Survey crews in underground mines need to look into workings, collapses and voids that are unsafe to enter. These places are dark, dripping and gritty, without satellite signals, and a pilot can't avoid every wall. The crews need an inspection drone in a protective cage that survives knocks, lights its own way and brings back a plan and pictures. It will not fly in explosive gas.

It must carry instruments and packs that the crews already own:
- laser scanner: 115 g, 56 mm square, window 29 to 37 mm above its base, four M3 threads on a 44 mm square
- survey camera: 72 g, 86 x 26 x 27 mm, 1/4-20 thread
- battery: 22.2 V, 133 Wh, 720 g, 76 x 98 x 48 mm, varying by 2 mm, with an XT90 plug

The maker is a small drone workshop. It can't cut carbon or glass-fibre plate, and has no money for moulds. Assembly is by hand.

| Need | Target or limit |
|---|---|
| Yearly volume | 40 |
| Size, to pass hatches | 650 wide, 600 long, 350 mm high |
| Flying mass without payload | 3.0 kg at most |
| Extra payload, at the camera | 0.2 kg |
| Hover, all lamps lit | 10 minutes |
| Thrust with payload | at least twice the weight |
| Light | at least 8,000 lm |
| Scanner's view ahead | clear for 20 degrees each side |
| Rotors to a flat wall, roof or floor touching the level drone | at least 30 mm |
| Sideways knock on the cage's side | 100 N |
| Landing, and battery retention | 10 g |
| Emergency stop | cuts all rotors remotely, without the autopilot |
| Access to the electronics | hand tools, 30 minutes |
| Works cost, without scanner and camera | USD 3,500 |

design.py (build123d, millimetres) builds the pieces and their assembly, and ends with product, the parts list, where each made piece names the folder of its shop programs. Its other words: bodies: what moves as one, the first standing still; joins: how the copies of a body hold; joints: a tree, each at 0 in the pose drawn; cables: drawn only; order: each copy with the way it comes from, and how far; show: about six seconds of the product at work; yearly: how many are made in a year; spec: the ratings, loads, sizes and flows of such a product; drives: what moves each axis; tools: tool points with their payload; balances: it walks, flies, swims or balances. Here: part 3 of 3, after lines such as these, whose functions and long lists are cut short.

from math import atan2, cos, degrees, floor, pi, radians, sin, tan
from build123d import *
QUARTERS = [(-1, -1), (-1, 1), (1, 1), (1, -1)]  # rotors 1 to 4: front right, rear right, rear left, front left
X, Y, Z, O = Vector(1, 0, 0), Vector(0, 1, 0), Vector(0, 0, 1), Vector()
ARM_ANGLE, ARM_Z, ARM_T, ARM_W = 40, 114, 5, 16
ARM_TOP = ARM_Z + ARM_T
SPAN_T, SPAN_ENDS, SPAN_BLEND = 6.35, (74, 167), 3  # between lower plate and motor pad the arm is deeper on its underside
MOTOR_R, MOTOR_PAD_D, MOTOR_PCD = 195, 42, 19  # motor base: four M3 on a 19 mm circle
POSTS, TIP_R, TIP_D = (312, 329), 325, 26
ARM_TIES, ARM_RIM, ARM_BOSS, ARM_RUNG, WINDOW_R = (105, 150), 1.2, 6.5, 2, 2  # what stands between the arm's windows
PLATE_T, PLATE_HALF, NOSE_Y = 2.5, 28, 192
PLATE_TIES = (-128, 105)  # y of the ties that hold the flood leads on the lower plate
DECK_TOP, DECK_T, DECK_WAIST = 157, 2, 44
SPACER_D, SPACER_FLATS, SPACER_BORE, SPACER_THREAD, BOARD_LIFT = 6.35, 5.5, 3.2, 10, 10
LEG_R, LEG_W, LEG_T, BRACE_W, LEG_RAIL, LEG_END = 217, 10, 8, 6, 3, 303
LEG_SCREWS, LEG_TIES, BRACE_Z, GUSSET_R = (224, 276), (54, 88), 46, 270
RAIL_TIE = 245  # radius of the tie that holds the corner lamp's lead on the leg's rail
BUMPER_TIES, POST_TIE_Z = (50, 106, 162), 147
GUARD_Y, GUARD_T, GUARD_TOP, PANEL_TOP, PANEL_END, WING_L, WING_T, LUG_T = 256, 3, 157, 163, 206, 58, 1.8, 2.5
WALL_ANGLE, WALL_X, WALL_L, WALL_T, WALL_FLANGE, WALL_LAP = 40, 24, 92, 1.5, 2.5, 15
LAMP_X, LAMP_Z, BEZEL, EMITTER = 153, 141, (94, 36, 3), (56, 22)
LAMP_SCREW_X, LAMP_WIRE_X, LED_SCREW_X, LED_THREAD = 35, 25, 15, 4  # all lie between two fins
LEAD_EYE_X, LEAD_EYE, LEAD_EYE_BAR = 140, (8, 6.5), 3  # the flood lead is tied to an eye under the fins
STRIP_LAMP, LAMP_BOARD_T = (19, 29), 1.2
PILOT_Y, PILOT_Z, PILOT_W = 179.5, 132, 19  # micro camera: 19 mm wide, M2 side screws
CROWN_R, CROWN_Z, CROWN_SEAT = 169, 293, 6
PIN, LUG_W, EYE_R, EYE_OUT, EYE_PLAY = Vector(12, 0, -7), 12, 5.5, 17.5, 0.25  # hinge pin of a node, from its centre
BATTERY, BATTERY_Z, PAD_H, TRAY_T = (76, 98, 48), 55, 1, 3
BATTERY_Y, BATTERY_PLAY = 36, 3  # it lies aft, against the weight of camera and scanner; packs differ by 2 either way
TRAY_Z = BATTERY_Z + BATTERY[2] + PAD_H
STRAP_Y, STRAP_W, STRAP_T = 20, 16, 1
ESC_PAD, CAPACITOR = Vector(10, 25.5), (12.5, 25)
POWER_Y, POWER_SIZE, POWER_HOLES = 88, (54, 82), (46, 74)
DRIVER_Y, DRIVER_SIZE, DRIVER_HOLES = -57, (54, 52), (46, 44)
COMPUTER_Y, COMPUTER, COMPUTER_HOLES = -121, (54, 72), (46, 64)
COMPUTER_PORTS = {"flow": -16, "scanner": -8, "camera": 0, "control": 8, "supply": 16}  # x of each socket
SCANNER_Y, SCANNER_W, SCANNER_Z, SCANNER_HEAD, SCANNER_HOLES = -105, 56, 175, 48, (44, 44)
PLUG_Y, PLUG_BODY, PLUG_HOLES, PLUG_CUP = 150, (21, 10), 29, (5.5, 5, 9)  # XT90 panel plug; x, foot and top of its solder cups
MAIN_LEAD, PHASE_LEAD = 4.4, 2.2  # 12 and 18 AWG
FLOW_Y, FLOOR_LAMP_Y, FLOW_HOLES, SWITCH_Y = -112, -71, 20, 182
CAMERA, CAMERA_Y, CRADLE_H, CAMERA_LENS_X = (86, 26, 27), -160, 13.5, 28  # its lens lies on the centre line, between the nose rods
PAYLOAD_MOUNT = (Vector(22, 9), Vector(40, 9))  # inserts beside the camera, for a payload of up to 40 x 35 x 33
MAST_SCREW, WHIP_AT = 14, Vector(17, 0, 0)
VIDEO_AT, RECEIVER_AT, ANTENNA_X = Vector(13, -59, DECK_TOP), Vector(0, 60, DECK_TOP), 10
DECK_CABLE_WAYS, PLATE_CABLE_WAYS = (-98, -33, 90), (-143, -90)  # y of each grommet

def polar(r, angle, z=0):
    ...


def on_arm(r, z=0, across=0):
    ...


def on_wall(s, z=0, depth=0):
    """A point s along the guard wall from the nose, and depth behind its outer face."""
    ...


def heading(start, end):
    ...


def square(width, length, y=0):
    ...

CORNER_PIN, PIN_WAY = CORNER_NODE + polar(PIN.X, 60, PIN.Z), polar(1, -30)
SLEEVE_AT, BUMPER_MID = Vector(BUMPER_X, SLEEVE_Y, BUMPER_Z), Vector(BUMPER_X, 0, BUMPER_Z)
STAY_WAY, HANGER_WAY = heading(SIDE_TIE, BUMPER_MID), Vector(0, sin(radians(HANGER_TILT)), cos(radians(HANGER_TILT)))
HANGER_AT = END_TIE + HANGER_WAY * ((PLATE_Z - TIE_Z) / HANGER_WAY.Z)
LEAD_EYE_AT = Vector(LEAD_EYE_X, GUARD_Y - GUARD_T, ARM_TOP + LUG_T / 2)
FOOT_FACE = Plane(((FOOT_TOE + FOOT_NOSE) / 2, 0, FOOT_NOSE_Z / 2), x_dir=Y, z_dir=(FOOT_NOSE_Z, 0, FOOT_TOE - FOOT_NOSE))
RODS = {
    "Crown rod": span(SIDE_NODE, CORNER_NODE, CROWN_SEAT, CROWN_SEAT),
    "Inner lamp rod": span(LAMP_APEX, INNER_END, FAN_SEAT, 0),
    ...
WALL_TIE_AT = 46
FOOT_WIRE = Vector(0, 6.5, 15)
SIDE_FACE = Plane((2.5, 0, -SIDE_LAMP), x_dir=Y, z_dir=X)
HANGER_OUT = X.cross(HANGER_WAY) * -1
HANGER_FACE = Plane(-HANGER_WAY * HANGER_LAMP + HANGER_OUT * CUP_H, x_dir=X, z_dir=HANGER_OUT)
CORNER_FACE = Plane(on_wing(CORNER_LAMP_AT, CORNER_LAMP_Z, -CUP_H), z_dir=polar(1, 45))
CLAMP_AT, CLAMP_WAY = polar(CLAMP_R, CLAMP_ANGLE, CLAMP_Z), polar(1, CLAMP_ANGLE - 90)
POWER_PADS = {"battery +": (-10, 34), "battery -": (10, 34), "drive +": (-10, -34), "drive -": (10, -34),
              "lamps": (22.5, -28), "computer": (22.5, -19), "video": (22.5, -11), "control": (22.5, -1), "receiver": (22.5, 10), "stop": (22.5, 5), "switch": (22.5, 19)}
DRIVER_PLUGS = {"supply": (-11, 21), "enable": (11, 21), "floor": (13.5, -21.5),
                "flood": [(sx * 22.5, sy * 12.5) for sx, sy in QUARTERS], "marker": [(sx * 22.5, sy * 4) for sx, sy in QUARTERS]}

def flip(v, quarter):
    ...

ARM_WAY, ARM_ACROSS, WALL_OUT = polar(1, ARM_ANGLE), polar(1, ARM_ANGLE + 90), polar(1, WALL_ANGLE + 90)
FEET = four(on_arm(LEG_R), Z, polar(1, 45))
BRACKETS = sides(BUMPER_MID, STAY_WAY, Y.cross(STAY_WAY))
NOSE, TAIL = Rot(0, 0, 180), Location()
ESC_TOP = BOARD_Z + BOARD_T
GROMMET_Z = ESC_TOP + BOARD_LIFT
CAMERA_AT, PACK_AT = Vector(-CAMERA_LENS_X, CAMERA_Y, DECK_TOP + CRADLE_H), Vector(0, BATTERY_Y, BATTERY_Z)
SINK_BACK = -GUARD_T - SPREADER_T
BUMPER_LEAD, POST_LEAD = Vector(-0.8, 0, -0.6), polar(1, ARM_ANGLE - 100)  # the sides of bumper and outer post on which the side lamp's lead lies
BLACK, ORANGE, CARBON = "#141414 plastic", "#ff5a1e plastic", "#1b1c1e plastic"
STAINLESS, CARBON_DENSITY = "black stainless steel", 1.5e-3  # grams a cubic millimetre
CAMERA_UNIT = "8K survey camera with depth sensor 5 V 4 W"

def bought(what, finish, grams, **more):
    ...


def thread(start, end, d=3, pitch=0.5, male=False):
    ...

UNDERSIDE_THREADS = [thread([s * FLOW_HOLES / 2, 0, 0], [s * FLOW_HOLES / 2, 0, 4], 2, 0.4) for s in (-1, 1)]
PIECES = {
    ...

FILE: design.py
    "Grommet": bought("damping grommet M3", "#c8c8c8 rubber", 0.2, material="silicone"),
    "Cable grommet": bought("cable grommet for a 12 mm hole in 2.5 mm sheet", "black rubber", 0.6, material="rubber EPDM"),
    "Deck grommet": bought("membrane grommet for a 12 mm hole in 2 mm sheet", "black rubber", 0.6, material="rubber EPDM"),
    "Soft washer": bought("silicone washer 7 x 2 x 1", "black rubber", 0.05, material="silicone"),
    "Tray washer": bought("large washer 9 x 3.2 x 0.8", STAINLESS, 0.35),
    "Computer": bought("mapping computer with heat sink 12 V 8 W, conformally coated", "#30343a paint", 50),
    "Laser scanner": bought("360 degree laser scanner 40 m 5 V 2.5 W", "#1d2024 plastic", 115, threads=[thread([x, y, 0], [x, y, 9]) for x, y in square(*SCANNER_HOLES)]),
    "Survey camera": bought(CAMERA_UNIT, "aluminium", 66, threads=[thread([CAMERA_LENS_X, 0, 0], [CAMERA_LENS_X, 0, 8], 6.35, 1.27)]),
    "Camera window": bought(CAMERA_UNIT, "#15181d plastic", 3),
    "Camera lens": bought(CAMERA_UNIT, "#0c0d12 plastic", 3),
    "Tripod screw": bought("button head screw 1/4-20 x 3/8", STAINLESS, 3.6, threads=[thread(O, -Z * 9.5, 6.35, 1.27, True)]),
    "Pilot camera": bought("micro pilot camera 19 mm 5 V 1 W", BLACK, 8, threads=[thread(X * s * PILOT_W / 2, X * s * (PILOT_W / 2 - 4), 2, 0.4) for s in (-1, 1)]),
    "Flow sensor": bought("optical flow and height sensor 5 V 0.5 W", BLACK, 4, threads=UNDERSIDE_THREADS),
    "Video transmitter": bought("video transmitter 5.8 GHz 12 V 3 W", "#2a2c30 paint", 10, threads=[thread([ANTENNA_X, 0, 4], [ANTENNA_X, 0, 11], 6.35, 0.7, True)]),
    "Video antenna": bought("5.8 GHz stalk antenna with SMA nut", BLACK, 7, threads=[thread(O, Z * 5, 6.35, 0.7)]),
    "Receiver": bought("radio receiver 5 V 0.5 W with two switched outputs", BLACK, 3),
    "Whip antenna": bought("whip antenna 3 x 95", BLACK, 2),
    "Arming switch": bought("miniature toggle switch 30 V 3 A with M6 x 0.75 bush", BLACK, 4, threads=[thread(-Z * DECK_T, Z * 5, 6, 0.75, True)]),
    "Switch nut": bought("panel nut M6 x 0.75, 8 across flats", STAINLESS, 0.3, threads=[thread(O, Z * 1.6, 6, 0.75)]),
    **{name: bought("cable tie 2.5 x 100", BLACK, 0.2, material="PA6", flexible=True) for name in ("Leg tie", "Arm tie", "Wall tie", "Post tie", "Holder tie", "Rail tie")},
    "Plate tie": bought("cable tie 2.5 x 160", BLACK, 0.3, material="PA6", flexible=True),
    "Bumper tie": bought("releasable cable tie 2.5 x 100", BLACK, 0.2, material="PA6", flexible=True),
}


# ---- Names of copies, by quarter k = 1 to 4
def named(name, first, last=None):
    return [f"{name}-{n}" for n in range(first, (last or first) + 1)]


def share(name, k, count):
    """The copies of quarter k, where each quarter has count of them."""
    return named(name, (k - 1) * count + 1, k * count)


def handed(name, k):
    return f"{name} {'right' if k % 2 else 'left'}-{(k + 1) // 2}"


def put(copies, way=None, travel=40, **more):
    copies = [copies] if isinstance(copies, str) else copies
    return {"put": copies, **({"from": way, "travel": travel} if way else {}), **more}


def group(name, steps, way, travel):
    return [{"group": name, "steps": steps}, put("@" + name, way, travel)]


CORNERS = list(enumerate(QUARTERS, 1))
SIDE_OF, END_OF = {1: 1, 2: 1, 3: 2, 4: 2}, {1: 1, 2: 2, 3: 2, 4: 1}
SIDES = [(1, QUARTERS[1]), (2, QUARTERS[2])]
ENDS = [(1, QUARTERS[0], "Lamp hanger-1"), (2, QUARTERS[1], "Tail hanger-1")]
ROTOR_NAMES = ["front right rotor", "rear right rotor", "rear left rotor", "front left rotor"]


def propeller_of(k):
    return f"Propeller {'CCW' if k % 2 else 'CW'}-{(k + 1) // 2}"


def way_of(name, quarter):
    return flip(RODS[name][1], quarter)


# ---- Joins: rods and bezels are bonded with epoxy, and the small lamps with silicone, which can be cut;
# the mast is clamped in its foot and the bumpers lie in clips, so that the dome unbolts.
# The frame is the cage's jig: the dome is put together with slow epoxy, and cures bolted down on posts, pads and deck
BONDS = [("Mast-1", "Hub-1"), ("Grip pad-1", "Battery tray-1"), ("Round lamp-5", "Lamp hanger-1"), ("Whip antenna-1", "Mast foot-1")]
BONDS += [("Video transmitter-1", "Deck-1"), ("Receiver-1", "Deck-1")]  # on foam tape
BONDS += [pair for n in (1, 2) for pair in ((f"Stop pad-{n}", "Battery tray-1"), (f"Terminal boot-{n}", "Battery socket-1"))]
for n in range(1, 7):
    BONDS += [(f"Crown rod-{n}", "Hub-1"), (f"Crown rod-{n}", f"Crown node-{n}"), (f"Crown rod-{n + 6}", f"Crown node-{n}"), (f"Crown rod-{n + 6}", f"Crown node-{n % 6 + 1}")]
for k, q in CORNERS:
    side, end = SIDE_OF[k], END_OF[k]
    for stick_name, *sockets in [
        (f"Inner lamp rod-{k}", handed("Lamp fan", k), handed("Inner socket", k)),
        (f"Outer lamp rod-{k}", handed("Lamp fan", k), handed("Outer socket", k)),
        (f"Lamp rail-{k}", handed("Inner socket", k), handed("Outer socket", k)),
        (f"Nose rod-{k}", handed("Nose knuckle", k), f"Nose socket-{k}"),
        (f"Long bumper rod-{k}", f"Side fan-{side}", f"End sleeve-{k}"),
        (f"Bumper-{side}", f"End sleeve-{k}", handed("Elbow", k)),
        (f"Side stay-{k}", f"Side bracket-{side}", f"Tie joint-{side + 2}"),
        (f"Hanger rod-{k}", ENDS[end - 1][2], f"Tie joint-{end}"),
        (handed("Foot", k), f"Cross tie-{end}", f"Side tie-{side}", f"Strip lamp-{k}"),
        (handed("Lamp holder", k), f"Round lamp-{k}", f"Lamp bezel-{k}", *share("Corner post", k, 2)),
    ]:
        BONDS += [(stick_name, other) for other in sockets]
for n in (1, 2):
    BONDS += [(f"Short bumper rod-{n}", f"Side fan-{n}"), (f"Short bumper rod-{n}", f"Middle sleeve-{n}"), (f"Bumper-{n}", f"Middle sleeve-{n}"),
              (f"Cross tie-{n}", f"Tie joint-{n}"), (f"Side tie-{n}", f"Tie joint-{n + 2}"), (f"Strip lamp-{n + 4}", f"Side bracket-{n}")]
JOINS = [[a, b, "glue"] for a, b in BONDS] + [["Capacitor-1", "Speed controller-1", "solder"], ["Balance plug-1", "Battery-1", "crimp"], ["Mast foot-1", "Mast-1", "clamp"]]
JOINS += [["Battery plug-1", "Battery socket-1", "press"]]  # held by its sprung contacts, and pulled out by hand
JOINS += [["Dome insert-21", "Hub-1", "press"]]  # this and all inserts below are knurled and melted in
JOINS += [[copy, "Camera cradle-1", "press"] for copy in named("Cradle insert", 1, 2)]
JOINS += [[dowel_name, "Lower plate-1", "press"] for dowel_name in named("Arm dowel", 1, 8)]
JOINS += [[f"Bumper tie-{n}", f"Bumper-{2 - n % 2}", "tie"] for n in range(1, 7)] + [[f"Post tie-{n}", f"Corner post-{2 * n + 2}", "tie"] for n in (1, 2)]
JOINS += [[tie, "Lower plate-1", "tie"] for tie in named("Plate tie", 1, 2)]
JOINS += [[f"Side bracket-{n}", f"Bumper-{n}", "snap"] for n in (1, 2)]
JOINS += [[f"Battery strap-{n}", other, "tie"] for n in (1, 2) for other in ("Battery-1", "Battery tray-1")]  # drawn tight and closed by hook and loop
for k, q in CORNERS:
    JOINS += [[tie, f"{name}-{k}", "tie"] for name in ("Leg", "Arm") for tie in share(f"{name} tie", k, 2)] + [[f"Wall tie-{k}", f"Guard wall-{k}", "tie"]]
    holder, end_block = handed("Lamp holder", k), f"End block-{END_OF[k]}"
    JOINS += [[f"Holder tie-{k}", holder, "tie"], [f"Rail tie-{k}", f"Leg-{k}", "tie"]]
    for name, hosts in (("Leg", [f"Leg-{k}"] * 3), ("Block", [end_block] * 2), ("Holder", [holder]), ("Wall", [end_block, end_block, holder, holder]),
                        ("Dome", [handed("Elbow", k), handed("Elbow", k), handed("Inner socket", k), handed("Outer socket", k), f"Nose socket-{k}"])):
        JOINS += [[copy, host, "press"] for copy, host in zip(share(f"{name} insert", k, len(hosts)), hosts)]

# ---- Order of assembly
ORDER = [
    put("Lower plate-1"), put(named("Cable grommet", 1, 2), Z, 10), put(named("Arm dowel", 1, 8), Z, 10), put(["Flow sensor-1", "Floor lamp-1"], -Z), put(named("Sensor screw", 3, 6), Z),
    put(named("Board standoff", 1, 12), Z), put(named("Board screw", 13, 24), -Z), put(named("Stack bolt", 1, 4), -Z, 50), put(named("Stack spacer", 1, 4), Z, 50),
    put(named("Arm", 1, 4), Z), put(named("Root bolt", 1, 4), -Z), put(named("Root nut", 1, 4), Z),
    # socket, power board and speed controller are wired on the bench, and their joints sealed with silicone
    *group("socket", [put("Battery socket-1"), put(named("Terminal boot", 1, 2), Z, 10)], Z, 40), put(named("Plug screw", 1, 2), -Z),
    put(["Power board-1", "Lamp driver-1", "Computer-1"], Z), *group("speed controller", [put("Speed controller-1"), put("Capacitor-1", Z)], Z, 40),
    put(named("Board screw", 1, 12), Z), put(named("Stack spacer", 5, 8), Z),
    *group("controller", [put("Flight controller-1"), put(named("Grommet", 1, 4), Z, 10)], Z, 40), put(named("Stack nut", 1, 4), Z),
    put("Battery tray-1", -Z), put(named("Tray sleeve", 1, 4), -Z), put(named("Tray washer", 1, 4), -Z), put(named("Deck spacer", 1, 4), Z), put(named("Tray bolt", 1, 4), -Z),
]
for k, q in CORNERS:
    ORDER += [put([*[f"Motor {part}-{k}" for part in ("base", "stator", "winding", "bell", "magnets", "shaft")], *share("Motor bearing", k, 2)], Z), put(share("Motor screw", k, 4), -Z)]
for end, q, hanger_name in ENDS:
    steps = [put(f"End block-{end}")]
    for k, corner in [c for c in CORNERS if END_OF[c[0]] == end]:
        top, bottom = share("Block insert", k, 2)
        steps += [put(top, Z, 10), put(bottom, -Z, 10), put(share("Wall insert", k, 4)[:2], flip(WALL_OUT, corner), 10)]
    if end == 1:
        steps += [*group("pilot camera", [put("Pilot camera-1"), put("Soft washer-1", -X, 10), put("Soft washer-2", X, 10)], Y, 30), put("Sensor screw-1", -X, 10), put("Sensor screw-2", X, 10)]
    ORDER += [*group(f"end block {end}", steps, Z, 50), put(hanger_name, -Z)]
ORDER += [put(named("Hanger screw", 1, 4), -Z), put("Round lamp-5", flip(HANGER_OUT, QUARTERS[0]), 10)]
for k, q in CORNERS:
    out, inserts = Y * q[1], share("Leg insert", k, 3)
    ORDER += [*group(f"leg {k}", [put(f"Leg-{k}"), put(inserts[:2], Z, 10), put(inserts[2], -Z, 10)], -Z, 40), put(share("Leg screw", k, 2), Z), put(handed("Foot", k), -Z), put(f"Foot screw-{k}", -Z)]
    ORDER += group(f"lamp holder {k}", [
        put(handed("Lamp holder", k)), put(share("Wall insert", k, 4)[2:], flip(WALL_OUT, q), 10), put(f"Holder insert-{k}", -Z, 10), put(share("Corner post", k, 2), Z, 45), put(f"Lamp bezel-{k}", out, 15),
        *group(f"flood lamp {k}", [put(f"Heat spreader-{k}"), put(f"Flood LED-{k}", out, 15), put(share("LED screw", k, 2), -out, 20)], -out, 15),
        put(share("Lamp screw", k, 2), -out, 20), put(f"Round lamp-{k}", flip(CORNER_FACE.z_dir, q), 10),
    ], Z, 60)
    ORDER += [put(f"Holder screw-{k}", -Z), put(f"Guard wall-{k}", flip(WALL_OUT, q), 15), put(share("Wall screw", k, 4), flip(WALL_OUT, q), 12), put(f"Hanger rod-{k}", -way_of("Hanger rod", q), 90)]
for end, q, hanger_name in ENDS:
    ORDER += [put(f"Tie joint-{end}", -way_of("Hanger rod", q), 30), put(f"Cross tie-{end}", X * q[1], 360)]
ORDER += group("deck", [  # the lamps' plugs are pushed home from above before it closes the body
    put("Deck-1"), put(named("Deck grommet", 1, 3), Z, 10), put("Arming switch-1", -Z, 20), put("Switch nut-1", Z, 20), put("Mast foot-1", Z), put(named("Mast screw", 1, 2), Z), put(named("Mast nut", 1, 2), -Z),
    put(["Video transmitter-1", "Receiver-1", "Whip antenna-1"], Z), put("Video antenna-1", Z), put("Scanner mount-1", Z), put("Laser scanner-1", Z), put(named("Scanner screw", 1, 4), -Z),
    *group("survey camera", [put("Camera cradle-1"), put(named("Cradle insert", 1, 2), Z, 10), put(["Survey camera-1", "Camera window-1", "Camera lens-1"], Z), put("Tripod screw-1", -Z)], Z, 30),
    put(named("Cradle screw", 1, 2), Z), put(named("Cradle nut", 1, 2), -Z),
], Z, 60)
ORDER += [put(named("Deck screw", 1, 8), Z)]
ORDER += [put([propeller_of(k) for k, q in CORNERS], Z), put(named("Propeller nut", 1, 4), Z)]

DOME = [put("Hub-1"), put("Dome insert-21", Z, 10), put("Hub cap-1", Z), put("Cap screw-1", Z), put("Mast-1", -Z)]
for n in range(1, 7):
    DOME += [put(f"Crown rod-{n}", polar(1, 60 * n - 60), 25), put(f"Crown node-{n}", polar(1, 60 * n - 60), 25)]
DOME += [put(f"Crown rod-{n + 6}", polar(1, 60 * n - 120), 185) for n in range(1, 7)]
for n, q in SIDES:
    DOME += [put(f"Side fan-{n}", flip(PIN, q).normalized(), 25), put(f"Hinge bolt-{n + 4}", -Y, 45), put(f"Hinge nut-{n + 4}", Y, 12),
             put(f"Short bumper rod-{n}", way_of("Short bumper rod", q), 25), put(f"Middle sleeve-{n}", way_of("Short bumper rod", q), 25)]
for k, q in CORNERS:
    pin, inserts = flip(PIN_WAY, q), share("Dome insert", k, 5)
    DOME += [put(handed("Lamp fan", k), pin, 25), put(handed("Nose knuckle", k), -pin, 25), put(f"Hinge bolt-{k}", -pin, 45), put(f"Hinge nut-{k}", pin, 12)]
    for name, fitting, nut_insert in (("Inner lamp rod", handed("Inner socket", k), inserts[2]), ("Outer lamp rod", handed("Outer socket", k), inserts[3]),
                                      ("Nose rod", f"Nose socket-{k}", inserts[4]), ("Long bumper rod", f"End sleeve-{k}", None)):
        DOME += [put(f"{name}-{k}", way_of(name, q), 20), put(fitting, way_of(name, q), 18)] + [put(nut_insert, -Z, 10)] * bool(nut_insert)
    DOME += [put(f"Lamp rail-{k}", path=[X * -112 * q[0], Y * 60 * q[1]])]
DOME += [put(f"Bumper-{n}", Y, 430) for n, q in SIDES]
for k, q in CORNERS:
    DOME += [put(handed("Elbow", k), Y * q[1], 30), put(share("Dome insert", k, 5)[:2], -Z, 10)]
ORDER += [*group("dome", DOME, Z, 200), put(named("Dome bolt", 1, 12), -Z, 55), put(named("Socket screw", 1, 8), -Z, 15), put("Clamp bolt-1", CLAMP_WAY, 25), put("Clamp nut-1", -CLAMP_WAY, 25)]
for n, q in SIDES:
    down = way_of("Side stay", q)
    steps = [put(f"Side bracket-{n}"), put(f"Strip lamp-{n + 4}", flip(Y.cross(STAY_WAY), q), 10), put(share("Side stay", n, 2), down, 25), put(f"Tie joint-{n + 2}", down, 25)]
    ORDER += [*group(f"side stays {n}", steps, -Z, 20), put(f"Side tie-{n}", Y * -q[0], 310)]
ORDER += [put(f"Strip lamp-{k}", (FEET[k - 1] * FOOT_FACE.location).z_axis.direction, 10) for k, q in CORNERS]
ORDER += [put(named(f"{name} tie", 1, count), in_place="tied") for name, count in (("Leg", 8), ("Arm", 8), ("Wall", 4), ("Post", 2), ("Bumper", 6), ("Plate", 2), ("Holder", 4), ("Rail", 4))]
ORDER += [put("Grip pad-1", -Z), put(named("Stop pad", 1, 2), -Z), put(["Battery-1", "Balance plug-1"], -Z, 60), put(named("Battery strap", 1, 2), in_place="wound"), put("Battery plug-1", -Z, 20)]


# Rails. Battery, 22.2 V: 28 A in hover, held to 120 A by the flight controller, over the anti-spark plug and the power board's shunts and drive switch to the speed controller (12 AWG).
#   The surge clamps let 42 V through at most: converters, lamp drivers, switch and capacitors bear 50 V or more.
#   Each motor: three 18 AWG phases from a 55 A channel, 12 A in hover, 40 A peak; speed is read from back-EMF, and the channel brakes it.
#     They are soldered to pads that an iron reaches through the body's open sides.
#   22.2 V, 3.1 A (3.5 A on a spent pack), over a 6 A fuse, JST VH plugs and 20 AWG to the lamp driver: four 0.8 A constant-current channels, each with two 22 AWG cores to its flood LED and a third to the LED's thermistor.
#     A flood sheds 7.5 W through 140 cm2 of fins: 25 K over the air in hover. Its channel dims it from 65 C, which holds it near 75 C in still air.
#   12 V, 0.9 A, switched, from the lamp driver: the twelve small lamps, spliced into five plugs. 12 V, 1.5 A, from the power board: computer and video transmitter.
#   5 V, 0.7 A, from the power board: flight controller, receiver and pilot camera. The computer feeds and reads scanner, survey camera and flow sensor, each on a socket of its own.
# Stop: the receiver's kill output and the arming switch lie in series, and hold the power board's drive switch on. Either of them takes the supply from all four drives,
#   without the flight controller. The battery plug pulls out below the tail.
#   The receiver's second output falls when the link is lost, and starts a timer on the power board that opens the drive switch unless the link returns first.
#   Once the timer has opened it, the drive switch stays open until the arming switch is turned off, even if the link returns.
#   The arming switch's two 26 AWG cores end in the only two-pin JST ZH plug (1.5 mm pitch), so that it can't be swapped with the 12 V plugs (JST PH, 2 mm, all with plus on pin 1).
#   The stop lead from the receiver has the power board's only JST SH plug (1 mm pitch, 28 AWG), so that it fits no other socket there.
def lead(d, colour, *points):
    points = [Vector(p) for p in points]
    ways = [heading(points[max(n - 1, 0)], points[min(n + 1, len(points) - 1)]) for n in range(len(points))]
    return {"d": d, "finish": f"{colour} rubber", "through": [["frame", [round(v, 2) for v in p], [round(v, 3) for v in w]] for p, w in zip(points, ways)]}


def twin(d, colours, *points, pins=None):
    """Two cores side by side along one way; they spread to their terminals, which at the start lie in a row along pins."""
    points = [Vector(p) for p in points]
    sideways = [pins or heading(points[0], points[1]).cross(Z + Vector(0.01, 0.02)).normalized()]
    for n in range(1, len(points)):
        way = heading(points[n - 1], points[min(n + 1, len(points) - 1)])
        sideways.append((sideways[-1] - way * sideways[-1].dot(way)).normalized())
    gaps = [PIN_PITCH, *[d] * (len(points) - 2), PIN_PITCH]
    return [lead(d, colour, *[p + v * s * gap / 2 for p, v, gap in zip(points, sideways, gaps)]) for s, colour in zip((-1, 1), colours)]


POWER, SIGNAL, SLEEVED, PIN_PITCH = ("red", "black"), ("white", "grey"), ("black", "black"), 2.5


def on_power(name, z):
    return Vector(*POWER_PADS[name], z) + Y * POWER_Y


def on_driver(at, z):
    return Vector(*at, z) + Y * DRIVER_Y


def through(y, z_from, z_to, x=0):
    """Straight through the grommet at y."""
    return (x, y, z_from), (x, y, z_to)


def arch(start, end, rise):
    """Straight up from start to the height rise, over in a half circle, and straight down to end."""
    a, b = Vector(start.X, start.Y, rise), Vector(end.X, end.Y, rise)
    return [start, *[(a + b) / 2 + (a - b) / 2 * cos(radians(t)) + Z * (a - b).length / 2 * sin(radians(t)) for t in range(0, 181, 20)], end]


def local(place, *points):
    return [(place * Pos(p)).position for p in points]


PLUG_TOP, FC_TOP, SOCKET_TOP = ESC_TOP + 4.5, GROMMET_Z + 7.8, ESC_TOP + 5
LAMP_PLUG_TOP = ESC_TOP + 16.5  # JST VH, mated
PORT = {name: Vector(x, COMPUTER_Y + COMPUTER[1] / 2 - 5, SOCKET_TOP) for name, x in COMPUTER_PORTS.items()}
UNDER_ARM, OVER_ARM = ARM_TOP - SPAN_T - 1.2, ARM_TOP + 1.2
CABLES = []
for s, pole, colour in ((-1, "+", "red"), (1, "-", "black")):
    x = PLUG_CUP[0] * s
    CABLES += [
        lead(MAIN_LEAD, colour, *[(x, y, z) for y, z in ((BATTERY_Y + BATTERY[1] / 2, 80), (95, 79), (110, 73), (124, 67), (137, 66.5), (146.5, 73), (PLUG_Y, 83), (PLUG_Y, ARM_Z - 26))]),
        lead(MAIN_LEAD, colour, *arch(Vector(x, PLUG_Y, ARM_Z + PLUG_CUP[2]), on_power("battery " + pole, ESC_TOP), ESC_TOP + 3)),
        lead(MAIN_LEAD, colour, *arch(on_power("drive " + pole, ESC_TOP), Vector(ESC_PAD.X * s, ESC_PAD.Y, ESC_TOP), ESC_TOP + 2)),
    ]
for k, q in CORNERS:
    there = lambda *points: [flip(Vector(p), q) for p in points]
    for n in (-1, 0, 1):
        CABLES.append(lead(PHASE_LEAD, "black", *there((22, 7 + 4 * n, 127.3), (34, 8 + 3.5 * n, 127.8), (52 - 2 * n, 20 + 2 * n, 126), (62 - 2.3 * n, 44, 122.5),
                                                       *[on_arm(r, z, 2.3 * n) for r, z in ((95, OVER_ARM), (ARM_TIES[0], OVER_ARM), (ARM_TIES[1], OVER_ARM), (160, OVER_ARM + 0.6), (173, 124.3), (181, 124.8))])))
    flood_plug, marker_plug = [flip(on_driver(DRIVER_PLUGS[name][k - 1], PLUG_TOP), (q[0], 1)) for name in ("flood", "marker")]
    front = q[1] < 0
    to_flood = [(30, -76, 137), (32, -100, 128), (33, -113, 119)] if front else [(32, -36, 137), (35, 0, 133), (35, 30, 133), (32, 75, 121)]
    to_arm = [(32, -60, 137), (43, -63, 127), (53, -62, UNDER_ARM)] if front else [(34, -47, 140), (39, -10, 138), (38, 22, 138), (37, 52, 132), (46, 63, 120), (56, 63, UNDER_ARM)]
    sideways = lambda points: [flip(Vector(p), (q[0], 1)) for p in points]
    for n, colour in ((-1, "red"), (0, "white"), (1, "black")):  # each core leaves its hole downward, between two fins
        x, lift, back = LAMP_X + n * LAMP_WIRE_X, Z * -1.3 * n, GUARD_Y + SINK_BACK
        tie_y = PLATE_TIES[END_OF[k] - 1]
        on_plate = [*[(PLATE_HALF - 3.2 + 1.4 * n, tie_y + end * q[1], ARM_Z + 0.8) for end in (-4, 0, 4)], Vector(PLATE_HALF + 1, tie_y + 18 * q[1], ARM_Z + 4) + lift]
        at_eye = [Vector(LEAD_EYE_X + end, back - 6, LEAD_EYE_AT.Z + 0.6) for end in (-5, 0) if x > LEAD_EYE_X]
        CABLES.append(lead(1.3, colour, *sideways([flood_plug - Y * 2 * n * q[0], *[Vector(p) + lift for p in to_flood], *on_plate]),
                           *there(*[p + lift for p in (Vector(33, 165, 124), on_wall(12, 123, 12), on_wall(WALL_TIE_AT, 122.5, WALL_T + 1.3), on_wall(76, 122, 12), Vector(112, 243, 121), *at_eye, Vector(x - 8, back - 6, 121))],
                                  (x, back - 6, 127), (x, back - 6, LAMP_Z - 5), (x, back - 1.5, LAMP_Z), (x, GUARD_Y - GUARD_T, LAMP_Z))))
    under = lambda across: [on_arm(r, UNDER_ARM, across) for r in (95, *ARM_TIES)]
    CABLES.extend(twin(1, SLEEVED, *sideways([marker_plug, *to_arm]), *there(*under(-1.1), on_arm(175, 108), on_arm(198, 105), on_arm(209, 98), *[on_arm(LEG_R - 6.2, z + end) for z in LEG_TIES[::-1] for end in (3, -3)], on_arm(205, 40)),
                       *local(FEET[k - 1], FOOT_WIRE + Vector(-18, -2, 9), FOOT_WIRE + Vector(-13, 0, 1), FOOT_WIRE - X * 5, FOOT_WIRE + X * 7), pins=Y))
    cup = lambda depth, rise=0: CORNER_FACE.origin - CORNER_FACE.z_dir * depth + Z * rise
    CABLES.extend(twin(1, SLEEVED, *sideways([marker_plug, *[Vector(p) + Vector(-1, 0, 2) for p in to_arm[:-1]], Vector(to_arm[-1]) + Y * 2 * q[1]]),
                       *there(*under(1.1), on_arm(175, 110, 3), on_arm(198, 110, 4), on_arm(LEG_R, 112.5, 6), *[on_arm(RAIL_TIE + end, 112.1, LEG_T / 2 + 1.2) for end in (-3, 3)],
                              on_arm(262, 112.6, 6), on_arm(276, 112.8, 9.5), on_arm(286, 116, 12), cup(26, -5), cup(14), cup(7), cup(LAMP_BOARD_T, -3)), pins=Y))
    if not front:  # the side lamp's lead is tied to the outer post and along the bumper, out of the propeller's reach
        on_post = lambda z: on_arm(POSTS[1], z) + POST_LEAD * (SPACER_D / 2 + 1.2)
        CABLES.extend(twin(1, SLEEVED, *there(cup(LAMP_BOARD_T, 4), cup(7, 1), cup(12, 1), on_arm(318, 136, 14), on_arm(321, 136, 0), on_post(POST_TIE_Z - 5), on_post(POST_TIE_Z + 2), (257, 201, 158), (261, 184, 176), (264.5, 170, 183),
                                              *[BUMPER_MID + Y * (y + end) + BUMPER_LEAD * 6.1 for y in BUMPER_TIES[::-1] for end in (3, -3)], (262, 36, 181), (248, 18, 166)),
                           *local(BRACKETS[SIDE_OF[k] - 1] * SIDE_FACE.location, (0, 5, -12), (0, 0, -LAMP_BOARD_T))))
FLOOR_PLUG = on_driver(DRIVER_PLUGS["floor"], PLUG_TOP)
CABLES += [
    *twin(1, SLEEVED, FLOOR_PLUG, (20, -82, 137), (29, -96, 131), (29, -114, 120), (14, -132, 120), *through(PLATE_CABLE_WAYS[0], 117.5, 109), (0, -143, 88),
          *local(NOSE * Pos(HANGER_AT) * HANGER_FACE.location, (0, 0, -14), (0, 0, -LAMP_BOARD_T))),
    *twin(1, SLEEVED, FLOOR_PLUG, (20, -80, 139), (31, -93, 132), (29, -98, 120), (10, -93, 120), *through(PLATE_CABLE_WAYS[1], 117, 110, 1.5), (1, -85, 107), (0, FLOOR_LAMP_Y - 8, 109.5)),
    *twin(1.6, POWER, on_power("lamps", PLUG_TOP), on_power("lamps", LAMP_PLUG_TOP), (23, 57.5, 147.5), (24, 50, 149.5), (26, 20, 147), (25, -20, 147), (10, -37, 147), (-2, -37, 149), (-8.5, -36, 147),
          *[on_driver(DRIVER_PLUGS["supply"], z) for z in (LAMP_PLUG_TOP, PLUG_TOP)], pins=Y),
    *twin(1.3, POWER, on_power("computer", PLUG_TOP), (25.5, 68.5, 138), (30, 58, 143), (30, 0, 143), (28, -60, 144), (18, -84, 141), PORT["supply"]),
    *twin(1, POWER, on_power("video", PLUG_TOP), (24, 66, 147), (23, 20, 152), (21, -20, 151), (8, -31, 149), *through(DECK_CABLE_WAYS[1], 153, 159, 1.3), (7, -37, 162), VIDEO_AT + Vector(0, 15, 2)),
    *twin(1.3, POWER, on_power("control", PLUG_TOP), (18, 76, 145), (5, 32, 150), (4, 16.5, FC_TOP)),
    *twin(1, POWER, on_power("receiver", PLUG_TOP), (16, 96, 143), (4, 91, 147), *through(DECK_CABLE_WAYS[2], 153, 159, 1.3), (3, 83, 163), RECEIVER_AT + Vector(4, 12, 2.5)),
    *twin(1, SIGNAL, on_power("stop", PLUG_TOP), (16, 90, 142), (4, 86.5, 147), *through(DECK_CABLE_WAYS[2] - 1.7, 153, 159), (0, 83, 163), RECEIVER_AT + Vector(0, 12, 2.5)),
    *twin(1, SIGNAL, on_power("switch", PLUG_TOP), (23, 116, 141), (19, 150, 138), (5, 168, 132), (0, 178, 132), (0, SWITCH_Y, DECK_TOP - 18)),
    *twin(1, SIGNAL, (0, -16.5, FC_TOP), (0, -23, 147), (0, -28, 138), (0, -19, ESC_TOP + 3)),
    *twin(1, SIGNAL, (-5, -16.5, FC_TOP), (-7, -30, 149), (6, -80, 143), PORT["control"]),
    *twin(1, SIGNAL, (6, -16.5, FC_TOP), (7, -26, 147), on_driver(DRIVER_PLUGS["enable"], PLUG_TOP)),
    *twin(1, SIGNAL, (-4, 16.5, FC_TOP), (-4, 32, 150), (-3, 80, 148), *through(DECK_CABLE_WAYS[2], 153, 159, -1.3), (-3, 83, 163), RECEIVER_AT + Vector(-4, 12, 2.5)),
    lead(1.2, "black", RECEIVER_AT + Vector(5, -12, 2.5), (12, 18, 163), WHIP_AT + Vector(0, 1.5, 174)),
    *twin(1, SIGNAL, PORT["flow"], (-21, -95, 138), (-30, -99, 131), (-28, -98, 120), (-10, -93, 120), *through(PLATE_CABLE_WAYS[1], 117, 110, -1.5), (-1, -96, 107), (0, FLOW_Y + 8, 109.5)),
    *twin(1.4, SLEEVED, (-4, SCANNER_Y, SCANNER_Z), (-3, -101, 167), *through(DECK_CABLE_WAYS[0], 161, 152, -1), (-7, -92, 141), PORT["scanner"], pins=Y),
    *twin(1.4, SLEEVED, CAMERA_AT + Vector(CAMERA_LENS_X + 4, CAMERA[1] / 2, 12), (4, -141, 180), (4, -135, 168), (3, -110, 166), *through(DECK_CABLE_WAYS[0], 161, 152, 1), (1, -92, 141), PORT["camera"]),
    *twin(1, SIGNAL, (0, 6 - PILOT_Y, PILOT_Z + 3), (0, -165, 138), (-5, -150, 146), (-12, -110, 150), (-12, -60, 151), (-22, -22, 150), (-16.5, -5, FC_TOP)),
    *twin(1, SIGNAL, (-16.5, 2, FC_TOP), (-15, -6, 151), (-7, -27, 150), *through(DECK_CABLE_WAYS[1], 153, 159, -1.3), (0, -38, 162), VIDEO_AT + Vector(-9, 15, 2)),
]


def spin(turns, seconds):
    """Neighbouring rotors turn against each other."""
    return {"move": {name: turns * 360 * (-1) ** n for n, name in enumerate(ROTOR_NAMES)}, "seconds": seconds, "steady": True}


MOTOR_AT = [flip(on_arm(MOTOR_R, ARM_TOP), q) for q in QUARTERS]

product = {
    "name": "Caged underground inspection drone",
    "yearly": 40,
    "pieces": PIECES,
    "bodies": {"frame": [], **{name: [*[f"Motor {part}-{k}" for part in ("bell", "magnets", "shaft")], propeller_of(k), f"Propeller nut-{k}"] for k, name in enumerate(ROTOR_NAMES, 1)}},
    "joins": JOINS,
    "joints": [{"name": name, "type": "hinge", "on": "frame", "moves": name, "at": at, "axis": Z} for name, at in zip(ROTOR_NAMES, MOTOR_AT)],
    "drives": [{"joint": name, "by": [f"Motor base-{k}", f"Motor bell-{k}"], "rated": 0.15, "peak": 0.3, "speed": 22000 * 6} for k, name in enumerate(ROTOR_NAMES, 1)],  # 20 A and 40 A; hover asks 0.09 N m
    "tools": [{"on": "Camera cradle-1", "at": (PAYLOAD_MOUNT[0] + PAYLOAD_MOUNT[1]) / 2 + Vector(0, CAMERA_Y, CAMERA_AT.Z + 15), "payload_kg": 0.2}],
    "balances": True,
    "cables": CABLES,
    "order": ORDER,
    "show": [spin(2, 1.5), {"light": True, "seconds": 0.5}, spin(16, 4)],
    "spec": {
        "grams": 2300,
        "volts": 22.2, "watts": 630, "run_hours": 0.17,  # hover with all lamps lit, on four fifths of the pack
        "loads": [
            {"on": "Bumper-2", "newtons": 100, "way": -X, "at": BUMPER_MID},  # a knock on a wall
            {"on": "Hub-1", "newtons": 55, "way": -Z, "at": Z * CROWN_Z},  # full thrust against a roof
            {"on": "Motor base-2", "newtons": 20, "way": Z, "at": MOTOR_AT[1]},  # thrust of each rotor at 22,000 rpm
            {"on": "Battery tray-1", "newtons": 70, "way": -Z, "at": Vector(BATTERY[0] / 2, BATTERY_Y + STRAP_Y, TRAY_Z + TRAY_T)},  # the battery at 10 g
            {"on": "Deck-1", "newtons": 39},  # camera, scanner and payload at 10 g
        ],
    },
}
